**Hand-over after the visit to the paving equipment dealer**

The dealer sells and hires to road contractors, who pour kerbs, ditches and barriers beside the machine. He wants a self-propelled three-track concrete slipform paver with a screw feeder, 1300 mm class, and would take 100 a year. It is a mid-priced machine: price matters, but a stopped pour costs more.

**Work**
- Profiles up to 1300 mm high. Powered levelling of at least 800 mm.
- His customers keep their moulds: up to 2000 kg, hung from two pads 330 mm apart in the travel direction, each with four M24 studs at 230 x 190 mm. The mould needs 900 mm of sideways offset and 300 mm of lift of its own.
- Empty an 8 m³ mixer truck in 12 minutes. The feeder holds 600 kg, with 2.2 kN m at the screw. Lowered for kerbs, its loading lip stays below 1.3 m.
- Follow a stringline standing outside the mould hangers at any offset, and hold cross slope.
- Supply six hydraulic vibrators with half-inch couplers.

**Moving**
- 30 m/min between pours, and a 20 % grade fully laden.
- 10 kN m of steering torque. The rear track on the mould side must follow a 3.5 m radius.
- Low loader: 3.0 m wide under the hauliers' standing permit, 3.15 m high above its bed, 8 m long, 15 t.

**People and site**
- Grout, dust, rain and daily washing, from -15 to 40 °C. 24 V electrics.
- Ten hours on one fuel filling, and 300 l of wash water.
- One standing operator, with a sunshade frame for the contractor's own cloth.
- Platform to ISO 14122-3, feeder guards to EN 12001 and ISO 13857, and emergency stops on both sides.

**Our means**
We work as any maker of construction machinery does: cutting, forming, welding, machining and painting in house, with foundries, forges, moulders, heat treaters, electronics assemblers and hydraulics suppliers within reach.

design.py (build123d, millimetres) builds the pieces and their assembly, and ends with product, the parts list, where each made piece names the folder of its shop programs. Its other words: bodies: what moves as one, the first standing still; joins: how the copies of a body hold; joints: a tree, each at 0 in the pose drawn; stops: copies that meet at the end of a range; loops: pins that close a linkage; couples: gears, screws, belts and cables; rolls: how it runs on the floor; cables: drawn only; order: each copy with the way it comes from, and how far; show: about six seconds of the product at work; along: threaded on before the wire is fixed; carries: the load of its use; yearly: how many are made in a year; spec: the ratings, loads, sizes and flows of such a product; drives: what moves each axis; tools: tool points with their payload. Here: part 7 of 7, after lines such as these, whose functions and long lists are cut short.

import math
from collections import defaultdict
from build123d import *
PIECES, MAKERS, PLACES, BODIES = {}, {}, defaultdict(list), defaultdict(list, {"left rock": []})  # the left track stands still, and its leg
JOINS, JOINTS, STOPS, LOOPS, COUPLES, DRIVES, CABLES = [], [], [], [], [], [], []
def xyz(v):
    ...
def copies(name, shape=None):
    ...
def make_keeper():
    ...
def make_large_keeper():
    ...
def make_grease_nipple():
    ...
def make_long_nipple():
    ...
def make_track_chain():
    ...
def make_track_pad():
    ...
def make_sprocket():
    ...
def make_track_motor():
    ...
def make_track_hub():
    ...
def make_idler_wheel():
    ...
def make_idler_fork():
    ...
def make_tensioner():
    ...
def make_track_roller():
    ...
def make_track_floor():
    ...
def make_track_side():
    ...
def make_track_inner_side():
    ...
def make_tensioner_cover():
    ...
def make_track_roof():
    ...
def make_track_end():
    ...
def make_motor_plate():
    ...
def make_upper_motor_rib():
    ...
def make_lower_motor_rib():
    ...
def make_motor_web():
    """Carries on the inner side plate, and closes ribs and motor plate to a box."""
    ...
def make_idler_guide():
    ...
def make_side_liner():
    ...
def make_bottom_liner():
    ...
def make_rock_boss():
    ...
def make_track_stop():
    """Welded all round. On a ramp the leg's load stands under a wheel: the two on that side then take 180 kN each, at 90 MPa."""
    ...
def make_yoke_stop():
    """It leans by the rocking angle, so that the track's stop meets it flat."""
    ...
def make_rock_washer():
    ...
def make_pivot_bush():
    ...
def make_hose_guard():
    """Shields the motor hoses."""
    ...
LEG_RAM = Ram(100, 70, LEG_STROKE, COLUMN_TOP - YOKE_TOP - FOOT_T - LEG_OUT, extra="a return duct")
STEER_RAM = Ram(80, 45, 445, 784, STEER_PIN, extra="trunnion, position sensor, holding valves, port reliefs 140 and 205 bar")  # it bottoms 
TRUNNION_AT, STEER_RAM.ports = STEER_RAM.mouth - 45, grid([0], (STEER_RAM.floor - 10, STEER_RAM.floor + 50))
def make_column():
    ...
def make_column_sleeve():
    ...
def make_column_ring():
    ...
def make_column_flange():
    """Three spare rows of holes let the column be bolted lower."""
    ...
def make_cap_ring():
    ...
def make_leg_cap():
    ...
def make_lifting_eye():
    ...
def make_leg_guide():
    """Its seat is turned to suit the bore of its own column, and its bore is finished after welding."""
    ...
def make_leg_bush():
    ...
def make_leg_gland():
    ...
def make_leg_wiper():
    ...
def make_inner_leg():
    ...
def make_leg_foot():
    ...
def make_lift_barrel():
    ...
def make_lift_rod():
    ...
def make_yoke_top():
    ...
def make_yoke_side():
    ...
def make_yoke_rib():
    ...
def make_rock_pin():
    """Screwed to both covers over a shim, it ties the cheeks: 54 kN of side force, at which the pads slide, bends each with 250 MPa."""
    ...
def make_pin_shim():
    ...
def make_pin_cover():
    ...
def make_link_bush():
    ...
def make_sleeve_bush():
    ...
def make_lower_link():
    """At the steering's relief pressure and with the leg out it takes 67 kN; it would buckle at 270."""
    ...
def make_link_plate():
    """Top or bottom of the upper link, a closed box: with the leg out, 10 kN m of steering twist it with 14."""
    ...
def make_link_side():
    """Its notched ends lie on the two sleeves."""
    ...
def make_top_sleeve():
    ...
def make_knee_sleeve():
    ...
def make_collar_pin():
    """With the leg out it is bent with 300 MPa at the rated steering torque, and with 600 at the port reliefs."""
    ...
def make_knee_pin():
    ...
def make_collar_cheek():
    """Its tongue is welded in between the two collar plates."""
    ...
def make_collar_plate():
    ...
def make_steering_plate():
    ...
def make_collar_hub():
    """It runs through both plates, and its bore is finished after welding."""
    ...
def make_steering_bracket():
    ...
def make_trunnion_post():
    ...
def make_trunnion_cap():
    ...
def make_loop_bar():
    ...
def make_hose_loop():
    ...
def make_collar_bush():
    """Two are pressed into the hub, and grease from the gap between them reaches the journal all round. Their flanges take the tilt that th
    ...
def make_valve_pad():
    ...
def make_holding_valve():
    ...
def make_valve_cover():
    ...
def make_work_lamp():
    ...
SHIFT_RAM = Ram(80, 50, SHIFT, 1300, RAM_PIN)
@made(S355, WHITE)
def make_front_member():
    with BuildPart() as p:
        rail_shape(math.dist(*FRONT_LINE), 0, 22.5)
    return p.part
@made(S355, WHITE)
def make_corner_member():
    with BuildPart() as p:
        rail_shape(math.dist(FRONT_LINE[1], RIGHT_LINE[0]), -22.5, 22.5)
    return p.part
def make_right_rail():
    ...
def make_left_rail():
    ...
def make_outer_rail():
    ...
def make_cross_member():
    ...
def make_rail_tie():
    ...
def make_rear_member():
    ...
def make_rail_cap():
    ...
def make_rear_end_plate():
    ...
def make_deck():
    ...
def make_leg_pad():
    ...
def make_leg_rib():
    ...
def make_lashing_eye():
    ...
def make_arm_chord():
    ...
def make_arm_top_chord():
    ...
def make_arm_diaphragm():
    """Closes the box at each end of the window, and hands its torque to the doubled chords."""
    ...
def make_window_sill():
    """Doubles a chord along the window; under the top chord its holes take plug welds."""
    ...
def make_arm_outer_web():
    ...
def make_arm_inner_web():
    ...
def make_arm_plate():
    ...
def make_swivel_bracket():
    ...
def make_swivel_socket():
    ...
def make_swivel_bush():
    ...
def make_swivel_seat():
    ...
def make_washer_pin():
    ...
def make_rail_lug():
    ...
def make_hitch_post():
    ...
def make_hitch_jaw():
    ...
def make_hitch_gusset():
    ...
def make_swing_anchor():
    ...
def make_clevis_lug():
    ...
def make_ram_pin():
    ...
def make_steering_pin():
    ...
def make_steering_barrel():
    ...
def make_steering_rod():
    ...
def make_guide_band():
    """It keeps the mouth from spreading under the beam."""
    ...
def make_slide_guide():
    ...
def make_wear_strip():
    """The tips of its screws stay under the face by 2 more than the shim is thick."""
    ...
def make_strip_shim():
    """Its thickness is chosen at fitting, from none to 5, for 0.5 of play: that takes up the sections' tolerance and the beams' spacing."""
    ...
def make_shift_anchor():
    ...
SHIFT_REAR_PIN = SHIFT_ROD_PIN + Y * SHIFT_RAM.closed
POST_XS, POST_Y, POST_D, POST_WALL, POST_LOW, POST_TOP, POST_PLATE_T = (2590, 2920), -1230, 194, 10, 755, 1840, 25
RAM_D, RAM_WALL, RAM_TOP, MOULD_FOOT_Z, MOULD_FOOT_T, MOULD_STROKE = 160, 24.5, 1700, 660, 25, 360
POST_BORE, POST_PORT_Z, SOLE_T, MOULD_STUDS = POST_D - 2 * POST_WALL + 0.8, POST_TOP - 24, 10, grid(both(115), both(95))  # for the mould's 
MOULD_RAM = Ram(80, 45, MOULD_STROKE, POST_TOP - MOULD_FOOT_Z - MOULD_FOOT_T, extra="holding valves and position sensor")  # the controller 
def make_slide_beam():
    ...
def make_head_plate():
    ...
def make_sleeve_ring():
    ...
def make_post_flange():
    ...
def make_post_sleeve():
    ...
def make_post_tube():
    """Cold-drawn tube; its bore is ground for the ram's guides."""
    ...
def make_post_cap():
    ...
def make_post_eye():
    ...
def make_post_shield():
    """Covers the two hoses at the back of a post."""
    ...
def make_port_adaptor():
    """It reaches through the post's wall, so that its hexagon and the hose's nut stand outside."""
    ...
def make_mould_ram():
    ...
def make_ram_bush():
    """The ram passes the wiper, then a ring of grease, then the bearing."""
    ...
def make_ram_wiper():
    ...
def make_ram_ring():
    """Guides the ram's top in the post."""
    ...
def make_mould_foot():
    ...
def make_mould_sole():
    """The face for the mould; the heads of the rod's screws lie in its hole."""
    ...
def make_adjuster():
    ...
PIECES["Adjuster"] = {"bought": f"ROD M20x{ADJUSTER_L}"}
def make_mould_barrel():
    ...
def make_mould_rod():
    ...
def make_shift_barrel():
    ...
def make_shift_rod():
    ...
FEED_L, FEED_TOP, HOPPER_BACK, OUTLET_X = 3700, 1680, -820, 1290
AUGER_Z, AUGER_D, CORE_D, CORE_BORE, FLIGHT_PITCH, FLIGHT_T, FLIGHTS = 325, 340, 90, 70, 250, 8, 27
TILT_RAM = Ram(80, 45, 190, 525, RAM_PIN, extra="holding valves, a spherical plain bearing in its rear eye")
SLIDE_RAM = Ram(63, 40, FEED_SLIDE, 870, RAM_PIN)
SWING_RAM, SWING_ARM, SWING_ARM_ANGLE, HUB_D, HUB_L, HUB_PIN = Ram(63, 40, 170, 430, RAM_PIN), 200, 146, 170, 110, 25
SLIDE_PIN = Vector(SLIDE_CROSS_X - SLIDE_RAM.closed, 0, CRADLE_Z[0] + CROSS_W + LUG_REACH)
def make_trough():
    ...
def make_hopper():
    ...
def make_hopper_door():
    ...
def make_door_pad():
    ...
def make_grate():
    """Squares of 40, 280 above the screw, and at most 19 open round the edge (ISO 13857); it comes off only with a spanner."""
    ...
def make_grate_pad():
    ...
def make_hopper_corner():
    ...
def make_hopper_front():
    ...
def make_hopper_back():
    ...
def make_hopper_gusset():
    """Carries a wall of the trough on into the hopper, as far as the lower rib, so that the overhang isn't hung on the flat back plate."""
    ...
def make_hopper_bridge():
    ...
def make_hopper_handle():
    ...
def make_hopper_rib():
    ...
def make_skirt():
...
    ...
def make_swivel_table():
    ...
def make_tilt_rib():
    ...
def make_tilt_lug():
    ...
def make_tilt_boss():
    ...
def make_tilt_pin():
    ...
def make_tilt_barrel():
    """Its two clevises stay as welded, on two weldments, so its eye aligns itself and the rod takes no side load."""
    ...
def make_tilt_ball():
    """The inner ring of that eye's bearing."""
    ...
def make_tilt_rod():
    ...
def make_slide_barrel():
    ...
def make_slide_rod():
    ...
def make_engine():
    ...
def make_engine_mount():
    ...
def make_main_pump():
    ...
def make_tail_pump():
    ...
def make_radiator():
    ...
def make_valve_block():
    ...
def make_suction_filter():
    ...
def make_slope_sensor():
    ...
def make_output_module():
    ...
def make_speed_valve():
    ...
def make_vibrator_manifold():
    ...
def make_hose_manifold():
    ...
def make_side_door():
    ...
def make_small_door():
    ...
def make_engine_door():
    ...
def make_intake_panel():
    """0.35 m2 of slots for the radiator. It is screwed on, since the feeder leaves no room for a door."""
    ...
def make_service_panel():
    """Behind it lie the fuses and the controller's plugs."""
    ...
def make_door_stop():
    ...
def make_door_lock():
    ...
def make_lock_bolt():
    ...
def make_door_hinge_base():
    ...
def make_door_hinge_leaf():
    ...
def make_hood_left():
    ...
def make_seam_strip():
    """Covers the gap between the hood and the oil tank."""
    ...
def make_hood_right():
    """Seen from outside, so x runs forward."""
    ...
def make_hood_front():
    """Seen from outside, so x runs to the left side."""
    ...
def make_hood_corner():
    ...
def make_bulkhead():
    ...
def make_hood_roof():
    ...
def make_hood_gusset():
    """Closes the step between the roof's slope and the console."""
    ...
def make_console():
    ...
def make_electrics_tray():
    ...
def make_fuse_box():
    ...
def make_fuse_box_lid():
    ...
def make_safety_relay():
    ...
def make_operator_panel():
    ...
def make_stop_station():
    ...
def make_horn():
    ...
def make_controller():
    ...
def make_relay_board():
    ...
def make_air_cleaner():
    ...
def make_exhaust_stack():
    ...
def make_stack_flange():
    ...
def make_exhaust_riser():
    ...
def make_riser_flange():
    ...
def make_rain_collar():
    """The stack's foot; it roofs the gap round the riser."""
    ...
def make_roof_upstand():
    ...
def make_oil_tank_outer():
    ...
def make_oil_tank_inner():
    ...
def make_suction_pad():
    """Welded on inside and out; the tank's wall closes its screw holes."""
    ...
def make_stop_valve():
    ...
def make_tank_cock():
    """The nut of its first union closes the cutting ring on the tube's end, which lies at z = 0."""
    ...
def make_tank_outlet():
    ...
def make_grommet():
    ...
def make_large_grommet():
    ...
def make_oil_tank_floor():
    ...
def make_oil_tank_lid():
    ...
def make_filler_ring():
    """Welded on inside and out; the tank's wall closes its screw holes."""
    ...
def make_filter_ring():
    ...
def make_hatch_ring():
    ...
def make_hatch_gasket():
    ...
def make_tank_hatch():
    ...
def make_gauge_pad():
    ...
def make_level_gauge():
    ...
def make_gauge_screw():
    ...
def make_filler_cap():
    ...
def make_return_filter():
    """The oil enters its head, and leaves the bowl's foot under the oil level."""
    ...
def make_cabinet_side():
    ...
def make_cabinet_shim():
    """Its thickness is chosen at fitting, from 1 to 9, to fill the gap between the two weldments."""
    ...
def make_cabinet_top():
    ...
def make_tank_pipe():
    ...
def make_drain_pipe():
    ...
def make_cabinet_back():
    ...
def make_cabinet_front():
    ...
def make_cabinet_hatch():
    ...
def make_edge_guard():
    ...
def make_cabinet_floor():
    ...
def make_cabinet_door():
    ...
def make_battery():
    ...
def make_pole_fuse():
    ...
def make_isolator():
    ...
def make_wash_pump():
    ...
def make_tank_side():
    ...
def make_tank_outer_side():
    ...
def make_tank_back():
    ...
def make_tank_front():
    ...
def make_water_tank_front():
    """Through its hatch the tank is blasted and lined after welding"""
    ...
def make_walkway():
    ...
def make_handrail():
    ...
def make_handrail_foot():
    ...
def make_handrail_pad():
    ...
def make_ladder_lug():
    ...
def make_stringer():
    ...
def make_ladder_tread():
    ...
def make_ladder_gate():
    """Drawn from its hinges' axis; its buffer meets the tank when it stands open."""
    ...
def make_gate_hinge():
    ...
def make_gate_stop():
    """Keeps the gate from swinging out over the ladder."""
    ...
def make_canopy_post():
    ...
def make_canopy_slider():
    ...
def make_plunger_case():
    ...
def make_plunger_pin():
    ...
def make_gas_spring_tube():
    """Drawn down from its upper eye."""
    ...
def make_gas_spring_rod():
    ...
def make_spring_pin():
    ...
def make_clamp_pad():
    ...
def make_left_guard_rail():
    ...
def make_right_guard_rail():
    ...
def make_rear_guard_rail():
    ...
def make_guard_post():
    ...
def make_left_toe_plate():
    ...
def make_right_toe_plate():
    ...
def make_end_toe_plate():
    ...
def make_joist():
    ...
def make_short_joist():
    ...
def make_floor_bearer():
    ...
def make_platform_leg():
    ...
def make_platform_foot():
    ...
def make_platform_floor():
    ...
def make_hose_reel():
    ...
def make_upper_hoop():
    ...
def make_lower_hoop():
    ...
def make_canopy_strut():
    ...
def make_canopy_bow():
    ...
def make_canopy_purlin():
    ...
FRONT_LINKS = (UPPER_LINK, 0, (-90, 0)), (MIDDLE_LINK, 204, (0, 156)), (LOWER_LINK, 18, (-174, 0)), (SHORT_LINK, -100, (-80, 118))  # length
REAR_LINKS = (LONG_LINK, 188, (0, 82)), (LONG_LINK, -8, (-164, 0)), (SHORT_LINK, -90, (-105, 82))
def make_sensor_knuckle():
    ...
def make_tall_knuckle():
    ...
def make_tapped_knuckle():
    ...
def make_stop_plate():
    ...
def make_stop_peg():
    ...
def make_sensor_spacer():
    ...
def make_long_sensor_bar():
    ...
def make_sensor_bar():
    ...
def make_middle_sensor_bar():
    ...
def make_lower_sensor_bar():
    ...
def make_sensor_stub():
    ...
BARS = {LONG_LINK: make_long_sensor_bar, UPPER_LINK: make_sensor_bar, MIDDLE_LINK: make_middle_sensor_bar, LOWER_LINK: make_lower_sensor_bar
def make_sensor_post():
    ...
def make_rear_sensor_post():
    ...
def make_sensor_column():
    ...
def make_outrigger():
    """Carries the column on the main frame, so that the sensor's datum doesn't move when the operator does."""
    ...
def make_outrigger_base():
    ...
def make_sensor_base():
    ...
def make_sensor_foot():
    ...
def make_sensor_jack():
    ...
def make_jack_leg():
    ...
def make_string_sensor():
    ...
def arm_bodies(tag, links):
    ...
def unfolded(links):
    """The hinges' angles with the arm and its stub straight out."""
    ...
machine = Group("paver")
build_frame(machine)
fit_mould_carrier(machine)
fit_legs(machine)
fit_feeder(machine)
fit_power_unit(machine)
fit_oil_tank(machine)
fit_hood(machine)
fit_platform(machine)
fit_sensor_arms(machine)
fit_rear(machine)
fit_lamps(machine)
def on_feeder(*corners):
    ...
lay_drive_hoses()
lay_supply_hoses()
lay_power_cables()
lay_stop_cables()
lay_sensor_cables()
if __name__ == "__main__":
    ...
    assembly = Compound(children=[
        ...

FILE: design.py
        *copies("Right rail", make_right_rail()),  # Right rail
        *copies("Left rail", make_left_rail()),  # Left rail
        *copies("Outer rail", make_outer_rail()),  # Outer rail
        *copies("Cross member", make_cross_member()),  # Cross member
        *copies("Rail tie", make_rail_tie()),  # Rail tie
        *copies("Rear member", make_rear_member()),  # Rear member
        *copies("Rear end plate", make_rear_end_plate()),  # Rear end plate
        *copies("Rail cap", make_rail_cap()),  # Rail cap
        *copies("Deck", make_deck()),  # Deck
        *copies("Leg pad", make_leg_pad()),  # Leg pad
        *copies("Leg rib", make_leg_rib()),  # Leg rib
        *copies("Lashing eye", make_lashing_eye()),  # Lashing eye
        *copies("Arm chord", make_arm_chord()),  # Arm chord
        *copies("Arm inner web", make_arm_inner_web()),  # Arm inner web
        *copies("Arm diaphragm", make_arm_diaphragm()),  # Arm diaphragm
        *copies("Arm top chord", make_arm_top_chord()),  # Arm top chord
        *copies("Window sill", make_window_sill()),  # Window sill
        *copies("Arm outer web", make_arm_outer_web()),  # Arm outer web
        *copies("Arm plate", make_arm_plate()),  # Arm plate
        *copies("Swivel bracket", make_swivel_bracket()),  # Swivel bracket
        *copies("Swivel socket", make_swivel_socket()),  # Swivel socket
        *copies("Swivel seat", make_swivel_seat()),  # Swivel seat
        *copies("Rail lug", make_rail_lug()),  # Rail lug
        *copies("Hitch post", make_hitch_post()),  # Hitch post
        *copies("Hitch jaw", make_hitch_jaw()),  # Hitch jaw
        *copies("Hitch gusset", make_hitch_gusset()),  # Hitch gusset
        *copies("Swing anchor", make_swing_anchor()),  # Swing anchor
        *copies("Clevis lug", make_clevis_lug()),  # Clevis lug
        *copies("Slide guide", make_slide_guide()),  # Slide guide
        *copies("Guide band", make_guide_band()),  # Guide band
        *copies("Strip shim", make_strip_shim()),  # Strip shim
        *copies("Wear strip", make_wear_strip()),  # Wear strip
        *copies("Grease nipple", make_grease_nipple()),  # Grease nipple
        *copies("Shift anchor", make_shift_anchor()),  # Shift anchor
        *copies("Swivel bush", make_swivel_bush()),  # Swivel bush
        *copies("Washer pin", make_washer_pin()),  # Washer pin
        *copies("Head plate", make_head_plate()),  # Head plate
        *copies("Slide beam", make_slide_beam()),  # Slide beam
        *copies("Sleeve ring", make_sleeve_ring()),  # Sleeve ring

        *copies("Post sleeve", make_post_sleeve()),  # Post sleeve
        *copies("Post tube", make_post_tube()),  # Post tube
        *copies("Post flange", make_post_flange()),  # Post flange
        *copies("Post cap", make_post_cap()),  # Post cap
        *copies("Post eye", make_post_eye()),  # Post eye
        *copies("Mould foot", make_mould_foot()),  # Mould foot
        *copies("Mould sole", make_mould_sole()),  # Mould sole
        *copies("Mould ram", make_mould_ram()),  # Mould ram
        *copies("Ram bush", make_ram_bush()),  # Ram bush
        *copies("Ram wiper", make_ram_wiper()),  # Ram wiper
        *copies("Ram ring", make_ram_ring()),  # Ram ring
        *copies("Mould barrel", make_mould_barrel()),  # Mould barrel
        *copies("Mould rod", make_mould_rod()),  # Mould rod
        *copies("Post shield", make_post_shield()),  # Post shield
        *copies("Adjuster", make_adjuster()),  # Adjuster
        *copies("Port adaptor", make_port_adaptor()),  # Port adaptor
        *copies("Shift barrel", make_shift_barrel()),  # Shift barrel
        *copies("Shift rod", make_shift_rod()),  # Shift rod
        *copies("Ram pin", make_ram_pin()),  # Ram pin
        *copies("Large keeper", make_large_keeper()),  # Large keeper
        *copies("Column", make_column()),  # Column
        *copies("Leg guide", make_leg_guide()),  # Leg guide
        *copies("Column ring", make_column_ring()),  # Column ring
        *copies("Column sleeve", make_column_sleeve()),  # Column sleeve
        *copies("Column flange", make_column_flange()),  # Column flange
        *copies("Steering bracket", make_steering_bracket()),  # Steering bracket
        *copies("Trunnion post", make_trunnion_post()),  # Trunnion post
        *copies("Cap ring", make_cap_ring()),  # Cap ring
        *copies("Valve pad", make_valve_pad()),  # Valve pad
        *copies("Collar hub", make_collar_hub()),  # Collar hub
        *copies("Steering plate", make_steering_plate()),  # Steering plate
        *copies("Collar cheek", make_collar_cheek()),  # Collar cheek
        *copies("Leg bush", make_leg_bush()),  # Leg bush
        *copies("Long nipple", make_long_nipple()),  # Long nipple
        *copies("Loop bar", make_loop_bar()),  # Loop bar
        *copies("Hose loop", make_hose_loop()),  # Hose loop
        *copies("Collar bush", make_collar_bush()),  # Collar bush
        *copies("Link bush", make_link_bush()),  # Link bush
        *copies("Leg gland", make_leg_gland()),  # Leg gland
        *copies("Leg wiper", make_leg_wiper()),  # Leg wiper
        *copies("Leg foot", make_leg_foot()),  # Leg foot
        *copies("Inner leg", make_inner_leg()),  # Inner leg
        *copies("Lift barrel", make_lift_barrel()),  # Lift barrel
        *copies("Lift rod", make_lift_rod()),  # Lift rod
        *copies("Leg cap", make_leg_cap()),  # Leg cap
        *copies("Lifting eye", make_lifting_eye()),  # Lifting eye
        *copies("Holding valve", make_holding_valve()),  # Holding valve
        *copies("Valve cover", make_valve_cover()),  # Valve cover
        *copies("Yoke top", make_yoke_top()),  # Yoke top
        *copies("Yoke side", make_yoke_side()),  # Yoke side
        *copies("Yoke rib", make_yoke_rib()),  # Yoke rib
        *copies("Yoke stop", make_yoke_stop()),  # Yoke stop
        *copies("Link plate", make_link_plate()),  # Link plate
        *copies("Top sleeve", make_top_sleeve()),  # Top sleeve
        *copies("Knee sleeve", make_knee_sleeve()),  # Knee sleeve
        *copies("Link side", make_link_side()),  # Link side
        *copies("Sleeve bush", make_sleeve_bush()),  # Sleeve bush
        *copies("Collar pin", make_collar_pin()),  # Collar pin
        *copies("Keeper", make_keeper()),  # Keeper
        *copies("Lower link", make_lower_link()),  # Lower link
        *copies("Knee pin", make_knee_pin()),  # Knee pin
        *copies("Track floor", make_track_floor()),  # Track floor
        *copies("Track side", make_track_side()),  # Track side
        *copies("Idler guide", make_idler_guide()),  # Idler guide
        *copies("Rock boss", make_rock_boss()),  # Rock boss
        *copies("Track stop", make_track_stop()),  # Track stop
        *copies("Track inner side", make_track_inner_side()),  # Track inner side
        *copies("Track roof", make_track_roof()),  # Track roof
        *copies("Track end", make_track_end()),  # Track end
        *copies("Motor plate", make_motor_plate()),  # Motor plate
        *copies("Lower motor rib", make_lower_motor_rib()),  # Lower motor rib
        *copies("Upper motor rib", make_upper_motor_rib()),  # Upper motor rib
        *copies("Motor web", make_motor_web()),  # Motor web
        *copies("Hose guard", make_hose_guard()),  # Hose guard
        *copies("Bottom liner", make_bottom_liner()),  # Bottom liner
        *copies("Side liner", make_side_liner()),  # Side liner
        *copies("Pivot bush", make_pivot_bush()),  # Pivot bush
        *copies("Track roller", make_track_roller()),  # Track roller
        *copies("Tensioner", make_tensioner()),  # Tensioner
        *copies("Idler fork", make_idler_fork()),  # Idler fork
        *copies("Idler wheel", make_idler_wheel()),  # Idler wheel
        *copies("Track motor", make_track_motor()),  # Track motor
        *copies("Track hub", make_track_hub()),  # Track hub
        *copies("Sprocket", make_sprocket()),  # Sprocket
        *copies("Track chain", make_track_chain()),  # Track chain
        *copies("Track pad", make_track_pad()),  # Track pad
        *copies("Tensioner cover", make_tensioner_cover()),  # Tensioner cover
        *copies("Rock washer", make_rock_washer()),  # Rock washer
        *copies("Rock pin", make_rock_pin()),  # Rock pin
        *copies("Pin shim", make_pin_shim()),  # Pin shim
        *copies("Pin cover", make_pin_cover()),  # Pin cover
        *copies("Collar plate", make_collar_plate()),  # Collar plate
        *copies("Steering barrel", make_steering_barrel()),  # Steering barrel
        *copies("Steering rod", make_steering_rod()),  # Steering rod
        *copies("Trunnion cap", make_trunnion_cap()),  # Trunnion cap
        *copies("Steering pin", make_steering_pin()),  # Steering pin
        *copies("Swivel table", make_swivel_table()),  # Swivel table
        *copies("Swivel post", make_swivel_post()),  # Swivel post
        *copies("Tilt lug", make_tilt_lug()),  # Tilt lug
        *copies("Tilt boss", make_tilt_boss()),  # Tilt boss
        *copies("Tilt rib", make_tilt_rib()),  # Tilt rib
        *copies("Swivel washer", make_swivel_washer()),  # Swivel washer
        *copies("Swing hub", make_swing_hub()),  # Swing hub
        *copies("Swing lever", make_swing_lever()),  # Swing lever
        *copies("Hub pin", make_hub_pin()),  # Hub pin
        *copies("Swing barrel", make_swing_barrel()),  # Swing barrel
        *copies("Swing rod", make_swing_rod()),  # Swing rod
        *copies("Cradle side", make_cradle_side()),  # Cradle side
        *copies("Cradle tube", make_cradle_tube()),  # Cradle tube
        *copies("Cradle end", make_cradle_end()),  # Cradle end
        *copies("Cradle floor", make_cradle_floor()),  # Cradle floor
        *copies("Trough", make_trough()),  # Trough
        *copies("Hopper back", make_hopper_back()),  # Hopper back
        *copies("Hopper", make_hopper()),  # Hopper
        *copies("Hopper front", make_hopper_front()),  # Hopper front
        *copies("Trough end", make_trough_end()),  # Trough end
        *copies("Hopper rib", make_hopper_rib()),  # Hopper rib
        *copies("Hopper corner", make_hopper_corner()),  # Hopper corner
        *copies("Hopper gusset", make_hopper_gusset()),  # Hopper gusset
        *copies("Door pad", make_door_pad()),  # Door pad
        *copies("Grate pad", make_grate_pad()),  # Grate pad
        *copies("Side rail", make_side_rail()),  # Side rail
        *copies("Runner", make_runner()),  # Runner
        *copies("Trough edge", make_trough_edge()),  # Trough edge
        *copies("Trough rib", make_trough_rib()),  # Trough rib
        *copies("Outlet cheek", make_outlet_cheek()),  # Outlet cheek
        *copies("Slide keel", make_slide_keel()),  # Slide keel
        *copies("Auger core", make_auger_core()),  # Auger core
        *copies("Flight", make_flight()),  # Flight
        *copies("Bearing housing", make_bearing_housing()),  # Bearing housing
        *copies("Tail flange", make_tail_flange()),  # Tail flange
        *copies("Shaft seal", make_shaft_seal()),  # Shaft seal
        *copies("Tail stub", make_tail_stub()),  # Tail stub
        *copies("Bearing cone", make_bearing_cone()),  # Bearing cone
        *copies("Bearing cup", make_bearing_cup()),  # Bearing cup
        *copies("Bearing shim", make_bearing_shim()),  # Bearing shim
        *copies("Tail cover", make_tail_cover()),  # Tail cover
        *copies("Head flange", make_head_flange()),  # Head flange
        *copies("Drive stub", make_drive_stub()),  # Drive stub
        *copies("Drive disc", make_drive_disc()),  # Drive disc
        *copies("Reducer disc", make_reducer_disc()),  # Reducer disc
        *copies("Auger motor", make_auger_motor()),  # Auger motor
        *copies("Auger output", make_auger_output()),  # Auger output
        *copies("Hopper bridge", make_hopper_bridge()),  # Hopper bridge
        *copies("Trough cover", make_trough_cover()),  # Trough cover
        *copies("Cover handle", make_cover_handle()),  # Cover handle
        *copies("Lid hinge base", make_lid_hinge_base()),  # Lid hinge base
        *copies("Lid hinge leaf", make_lid_hinge_leaf()),  # Lid hinge leaf
        *copies("Latch base", make_latch_base()),  # Latch base
        *copies("Latch hook", make_latch_hook()),  # Latch hook
        *copies("Hopper handle", make_hopper_handle()),  # Hopper handle
        *copies("Guard sensor", make_guard_sensor()),  # Guard sensor
        *copies("Hopper door", make_hopper_door()),  # Hopper door
        *copies("Grate", make_grate()),  # Grate
        *copies("Skirt", make_skirt()),  # Skirt
        *copies("Skirt strip", make_skirt_strip()),  # Skirt strip
        *copies("Slide barrel", make_slide_barrel()),  # Slide barrel
        *copies("Slide rod", make_slide_rod()),  # Slide rod
        *copies("Slide jaw", make_slide_jaw()),  # Slide jaw
        *copies("Cradle eye", make_cradle_eye()),  # Cradle eye
        *copies("Chute", make_chute()),  # Chute
        *copies("Chute strip", make_chute_strip()),  # Chute strip
        *copies("Tilt pin", make_tilt_pin()),  # Tilt pin
        *copies("Tilt barrel", make_tilt_barrel()),  # Tilt barrel
        *copies("Tilt rod", make_tilt_rod()),  # Tilt rod
        *copies("Tilt ball", make_tilt_ball()),  # Tilt ball
        *copies("Engine", make_engine()),  # Engine
        *copies("Main pump", make_main_pump()),  # Main pump
        *copies("Tail pump", make_tail_pump()),  # Tail pump
        *copies("Engine mount", make_engine_mount()),  # Engine mount
        *copies("Radiator", make_radiator()),  # Radiator
        *copies("Suction filter", make_suction_filter()),  # Suction filter
        *copies("Vibrator manifold", make_vibrator_manifold()),  # Vibrator manifold
        *copies("Valve block", make_valve_block()),  # Valve block
        *copies("Slope sensor", make_slope_sensor()),  # Slope sensor
        *copies("Output module", make_output_module()),  # Output module
        *copies("Speed valve", make_speed_valve()),  # Speed valve
        *copies("Stop station", make_stop_station()),  # Stop station
        *copies("Hose manifold", make_hose_manifold()),  # Hose manifold
        *copies("Oil tank floor", make_oil_tank_floor()),  # Oil tank floor
        *copies("Oil tank outer", make_oil_tank_outer()),  # Oil tank outer
        *copies("Oil tank inner", make_oil_tank_inner()),  # Oil tank inner
        *copies("Suction pad", make_suction_pad()),  # Suction pad
        *copies("Tank outlet", make_tank_outlet()),  # Tank outlet
        *copies("Oil tank lid", make_oil_tank_lid()),  # Oil tank lid
        *copies("Filler ring", make_filler_ring()),  # Filler ring
        *copies("Filter ring", make_filter_ring()),  # Filter ring
        *copies("Gauge pad", make_gauge_pad()),  # Gauge pad
        *copies("Hatch ring", make_hatch_ring()),  # Hatch ring
        *copies("Level gauge", make_level_gauge()),  # Level gauge
        *copies("Gauge screw", make_gauge_screw()),  # Gauge screw
        *copies("Hatch gasket", make_hatch_gasket()),  # Hatch gasket
        *copies("Tank hatch", make_tank_hatch()),  # Tank hatch
        *copies("Filler cap", make_filler_cap()),  # Filler cap
        *copies("Return filter", make_return_filter()),  # Return filter
        *copies("Tank cock", make_tank_cock()),  # Tank cock
        *copies("Stop valve", make_stop_valve()),  # Stop valve
        *copies("Hood left", make_hood_left()),  # Hood left
        *copies("Hood front", make_hood_front()),  # Hood front
        *copies("Hood corner", make_hood_corner()),  # Hood corner
        *copies("Bulkhead", make_bulkhead()),  # Bulkhead
        *copies("Hood right", make_hood_right()),  # Hood right
        *copies("Hood roof", make_hood_roof()),  # Hood roof
        *copies("Roof upstand", make_roof_upstand()),  # Roof upstand
        *copies("Console", make_console()),  # Console
        *copies("Electrics tray", make_electrics_tray()),  # Electrics tray
        *copies("Hood gusset", make_hood_gusset()),  # Hood gusset
        *copies("Door stop", make_door_stop()),  # Door stop
        *copies("Side door", make_side_door()),  # Side door
        *copies("Door hinge base", make_door_hinge_base()),  # Door hinge base
        *copies("Door hinge leaf", make_door_hinge_leaf()),  # Door hinge leaf
        *copies("Small door", make_small_door()),  # Small door
        *copies("Engine door", make_engine_door()),  # Engine door
        *copies("Door lock", make_door_lock()),  # Door lock
        *copies("Lock bolt", make_lock_bolt()),  # Lock bolt
        *copies("Grommet", make_grommet()),  # Grommet
        *copies("Large grommet", make_large_grommet()),  # Large grommet
        *copies("Horn", make_horn()),  # Horn
        *copies("Intake panel", make_intake_panel()),  # Intake panel
        *copies("Operator panel", make_operator_panel()),  # Operator panel
        *copies("Controller", make_controller()),  # Controller
        *copies("Safety relay", make_safety_relay()),  # Safety relay
        *copies("Fuse box", make_fuse_box()),  # Fuse box
        *copies("Relay board", make_relay_board()),  # Relay board
        *copies("Fuse box lid", make_fuse_box_lid()),  # Fuse box lid
        *copies("Service panel", make_service_panel()),  # Service panel
        *copies("Air cleaner", make_air_cleaner()),  # Air cleaner
        *copies("Exhaust riser", make_exhaust_riser()),  # Exhaust riser
        *copies("Stack flange", make_stack_flange()),  # Stack flange
        *copies("Riser flange", make_riser_flange()),  # Riser flange
        *copies("Seam strip", make_seam_strip()),  # Seam strip
        *copies("Exhaust stack", make_exhaust_stack()),  # Exhaust stack
        *copies("Rain collar", make_rain_collar()),  # Rain collar
        *copies("Joist", make_joist()),  # Joist
        *copies("Left guard rail", make_left_guard_rail()),  # Left guard rail
        *copies("Right guard rail", make_right_guard_rail()),  # Right guard rail
        *copies("Short joist", make_short_joist()),  # Short joist
        *copies("Floor bearer", make_floor_bearer()),  # Floor bearer
        *copies("Platform leg", make_platform_leg()),  # Platform leg
        *copies("Platform foot", make_platform_foot()),  # Platform foot
        *copies("Platform floor", make_platform_floor()),  # Platform floor
        *copies("Canopy post", make_canopy_post()),  # Canopy post
        *copies("Guard post", make_guard_post()),  # Guard post
        *copies("Rear guard rail", make_rear_guard_rail()),  # Rear guard rail
        *copies("Left toe plate", make_left_toe_plate()),  # Left toe plate
        *copies("End toe plate", make_end_toe_plate()),  # End toe plate
        *copies("Clamp pad", make_clamp_pad()),  # Clamp pad
        *copies("Right toe plate", make_right_toe_plate()),  # Right toe plate
        *copies("Upper hoop", make_upper_hoop()),  # Upper hoop
        *copies("Lower hoop", make_lower_hoop()),  # Lower hoop
        *copies("Canopy strut", make_canopy_strut()),  # Canopy strut
        *copies("Canopy bow", make_canopy_bow()),  # Canopy bow
        *copies("Canopy purlin", make_canopy_purlin()),  # Canopy purlin
        *copies("Canopy slider", make_canopy_slider()),  # Canopy slider
        *copies("Gas spring tube", make_gas_spring_tube()),  # Gas spring tube
        *copies("Gas spring rod", make_gas_spring_rod()),  # Gas spring rod
        *copies("Spring pin", make_spring_pin()),  # Spring pin
        *copies("Hose reel", make_hose_reel()),  # Hose reel
        *copies("Plunger case", make_plunger_case()),  # Plunger case
        *copies("Plunger pin", make_plunger_pin()),  # Plunger pin
        *copies("Sensor base", make_sensor_base()),  # Sensor base
        *copies("Sensor spacer", make_sensor_spacer()),  # Sensor spacer
        *copies("Tapped knuckle", make_tapped_knuckle()),  # Tapped knuckle
        *copies("Stop plate", make_stop_plate()),  # Stop plate
        *copies("Stop peg", make_stop_peg()),  # Stop peg
        *copies("Tall knuckle", make_tall_knuckle()),  # Tall knuckle
        *copies("Sensor bar", make_sensor_bar()),  # Sensor bar
        *copies("Middle sensor bar", make_middle_sensor_bar()),  # Middle sensor bar
        *copies("Sensor knuckle", make_sensor_knuckle()),  # Sensor knuckle
        *copies("Lower sensor bar", make_lower_sensor_bar()),  # Lower sensor bar
        *copies("Sensor post", make_sensor_post()),  # Sensor post
        *copies("Sensor stub", make_sensor_stub()),  # Sensor stub
        *copies("Sensor jack", make_sensor_jack()),  # Sensor jack
        *copies("Jack leg", make_jack_leg()),  # Jack leg
        *copies("Sensor foot", make_sensor_foot()),  # Sensor foot
        *copies("String sensor", make_string_sensor()),  # String sensor
        *copies("Outrigger base", make_outrigger_base()),  # Outrigger base
        *copies("Outrigger", make_outrigger()),  # Outrigger
        *copies("Sensor column", make_sensor_column()),  # Sensor column
        *copies("Long sensor bar", make_long_sensor_bar()),  # Long sensor bar
        *copies("Rear sensor post", make_rear_sensor_post()),  # Rear sensor post
        *copies("Cabinet floor", make_cabinet_floor()),  # Cabinet floor
        *copies("Cabinet back", make_cabinet_back()),  # Cabinet back
        *copies("Cabinet front", make_cabinet_front()),  # Cabinet front
        *copies("Cabinet top", make_cabinet_top()),  # Cabinet top
        *copies("Cabinet side", make_cabinet_side()),  # Cabinet side
        *copies("Tank pipe", make_tank_pipe()),  # Tank pipe
        *copies("Drain pipe", make_drain_pipe()),  # Drain pipe
        *copies("Tank side", make_tank_side()),  # Tank side
        *copies("Tank back", make_tank_back()),  # Tank back
        *copies("Water tank front", make_water_tank_front()),  # Water tank front
        *copies("Tank outer side", make_tank_outer_side()),  # Tank outer side
        *copies("Tank front", make_tank_front()),  # Tank front
        *copies("Walkway", make_walkway()),  # Walkway
        *copies("Handrail", make_handrail()),  # Handrail
        *copies("Handrail pad", make_handrail_pad()),  # Handrail pad
        *copies("Handrail foot", make_handrail_foot()),  # Handrail foot
        *copies("Ladder lug", make_ladder_lug()),  # Ladder lug
        *copies("Gate hinge", make_gate_hinge()),  # Gate hinge
        *copies("Ladder gate", make_ladder_gate()),  # Ladder gate
        *copies("Gate stop", make_gate_stop()),  # Gate stop
        *copies("Cabinet door", make_cabinet_door()),  # Cabinet door
        *copies("Isolator", make_isolator()),  # Isolator
        *copies("Battery", make_battery()),  # Battery
        *copies("Pole fuse", make_pole_fuse()),  # Pole fuse
        *copies("Wash pump", make_wash_pump()),  # Wash pump
        *copies("Cabinet hatch", make_cabinet_hatch()),  # Cabinet hatch
        *copies("Edge guard", make_edge_guard()),  # Edge guard
        *copies("Stringer", make_stringer()),  # Stringer
        *copies("Ladder tread", make_ladder_tread()),  # Ladder tread
        *copies("Cabinet shim", make_cabinet_shim()),  # Cabinet shim
        *copies("Work lamp", make_work_lamp()),  # Work lamp
        *copies("Bolt M10x20"),  # Bolt M10x20
        *copies("Bolt M10x25"),  # Bolt M10x25
        *copies("Bolt M10x30"),  # Bolt M10x30
        *copies("Bolt M10x35"),  # Bolt M10x35
        *copies("Bolt M10x40"),  # Bolt M10x40
        *copies("Bolt M12x20"),  # Bolt M12x20
        *copies("Bolt M12x25"),  # Bolt M12x25
        *copies("Bolt M12x30"),  # Bolt M12x30
        *copies("Bolt M12x35"),  # Bolt M12x35
        *copies("Bolt M12x40"),  # Bolt M12x40
        *copies("Bolt M12x45"),  # Bolt M12x45
        *copies("Bolt M16x110"),  # Bolt M16x110
        *copies("Bolt M16x20"),  # Bolt M16x20
        *copies("Bolt M16x35"),  # Bolt M16x35
        *copies("Bolt M16x40"),  # Bolt M16x40
        *copies("Bolt M16x50"),  # Bolt M16x50
        *copies("Bolt M20x100"),  # Bolt M20x100
        *copies("Bolt M20x200"),  # Bolt M20x200
        *copies("Bolt M20x40"),  # Bolt M20x40
        *copies("Bolt M20x45"),  # Bolt M20x45
        *copies("Bolt M20x55"),  # Bolt M20x55
        *copies("Bolt M6x10"),  # Bolt M6x10
        *copies("Bolt M6x12"),  # Bolt M6x12
        *copies("Bolt M6x16"),  # Bolt M6x16
        *copies("Bolt M8x16"),  # Bolt M8x16
        *copies("Bolt M8x20"),  # Bolt M8x20
        *copies("Bolt M8x25"),  # Bolt M8x25
        *copies("Bolt M8x30"),  # Bolt M8x30
        *copies("Bolt M8x70"),  # Bolt M8x70
        *copies("Cap screw M12x35"),  # Cap screw M12x35
        *copies("Cap screw M12x40"),  # Cap screw M12x40
        *copies("Cap screw M16x40"),  # Cap screw M16x40
        *copies("Cap screw M16x45"),  # Cap screw M16x45
        *copies("Cap screw M16x50"),  # Cap screw M16x50
        *copies("Cap screw M8x25"),  # Cap screw M8x25
        *copies("Cap screw M8x40"),  # Cap screw M8x40
        *copies("Cap screw M8x60"),  # Cap screw M8x60
        *copies("Clinch nut M6"),  # Clinch nut M6
        *copies("Lock nut M12"),  # Lock nut M12
        *copies("Lock nut M16"),  # Lock nut M16
        *copies("Lock nut M8"),  # Lock nut M8
        *copies("Nut M12"),  # Nut M12
        *copies("Nut M20"),  # Nut M20
        *copies("Pan screw M3x6"),  # Pan screw M3x6
        *copies("Washer M20"),  # Washer M20
    ])
AT_REST = {"left rock": 0}  # level ground
UNFOLDED = {body: a for tag, links in (("front", FRONT_LINKS), ("rear", REAR_LINKS)) for body, a in zip(arm_bodies(tag, links)[1:], unfolded(links))}


def legs(mm):
    return {f"{tag} lift": mm for tag in ("front", "left", "right")}


product = {
    "name": "Three-track concrete slipform paver 1300",
    "yearly": 100,
    "pieces": PIECES,
    "bodies": dict(BODIES),
    "joins": JOINS,
    "joints": JOINTS,
    "stops": STOPS,
    "loops": LOOPS,
    "couples": COUPLES,
    "drives": DRIVES,
    "rolls": {"along": [-1, 0, 0], "wheels": []},

    "tools": [*({"on": f"Mould sole-{k}", "at": [x, POST_Y, MOULD_FOOT_Z - SOLE_T], "payload_kg": 1000} for k, x in enumerate(POST_XS, 1)),
              {"on": "Trough-1", "at": xyz(on_feeder((HOPPER_BACK, 0, AUGER_Z))[0]), "payload_kg": 600}],
    "carries": [{"on": ["Mould sole-1", "Mould sole-2"], "newtons": 20000}, {"on": ["Hopper-1"], "newtons": 6000}, {"on": ["Platform floor-1"], "newtons": 2000}],
    # Rails, all 24 V, from two 12 V 120 Ah batteries in series and the engine's 80 A alternator, through the pole fuse of 300 A and the isolator:
    #   starter, 250 A: battery lead; the return runs from the engine block to the first battery, and a strap joins block and frame.
    #   engine unit, 30 A tap: red lead of its own.
    #   relay board in its sealed box, 40 A tap: red lead to its supply plug, black lead from there to the frame.
    #   valves, 20 A fuse: through the safety relay's contacts to the output stages of the controller and of the output module.
    #     The controller's 36 outputs go to the 36 spool coils, through one cable to each block; seven of the module's eight go to the six
    #     vibrator valves and the tracks' two-speed valve. Ten spool coils of 1.2 A and these seven of 0.8 A work at a time, 17.6 A.
    #     Block 1: front track, front leg, steering, tilt, slide, auger. Block 2: couplers, mould lifts, mould shift, feeder swing.
    #     Block 3: rear tracks, rear legs, washer, vibrators.
    #   starter solenoid, 15 A fuse and relay K1, whose coil the panel's key switches: cable to the starter, 10 A.
    #   lamps, 5 A fuse: a cable to each lamp, 2 A.
    #   controls, 5 A fuse: controller, which feeds the panel, the slope sensor, three stringline sensors and the position sensors of the
    #     steering and both mould cylinders through their CAN cables; two more join it to the engine unit and the output module.
    #     The panel's horn switch takes this rail from the key's cable, and feeds the horn through a two-core cable, 1.5 A.
    # The five stop stations (desk, right, front, mould side, rear sensor column) lie in series in both channels of the safety relay. A stop
    # opens the valves' rail, so the holding valves shut and the springs set the track brakes, and opens the engine's run input, with no
    # software between. The two cover sensors lie on its guard inputs, whose contact opens the return of the auger's coils.
    # Drain and brake lines, speed pickup leads and the vibrator valves' lead are drawn as one wrap with the hoses beside them
    "cables": CABLES,
    "order": machine.steps,
    "show": [{"move": {**AT_REST, **legs(300), "feeder tilt": -10, "feeder slide": -400, "mould shift": 600}, "seconds": 1.5},
             {"move": {**AT_REST, **UNFOLDED, "front mould lift": 300, "rear mould lift": 300, "feeder tilt": 0, "feeder slide": 0, "auger": 360}, "seconds": 1.5},
             # each chain is drawn in one piece and stands still, so its sprocket does too
             {"move": {**AT_REST, "roll": 800, "feeder swing": -20, "auger": 1200}, "seconds": 1.8, "steady": True},
             {"move": {**AT_REST, "roll": 1000, **legs(100), "steering": 30, "feeder swing": -10, "auger": 1900}, "seconds": 1.5}],
    "spec": {"grams": 13000000, "volts": 24,
             "loads": [{"joint": "steering", "newton_metres": 10000}, {"joint": "auger", "newton_metres": 2200}]},
}
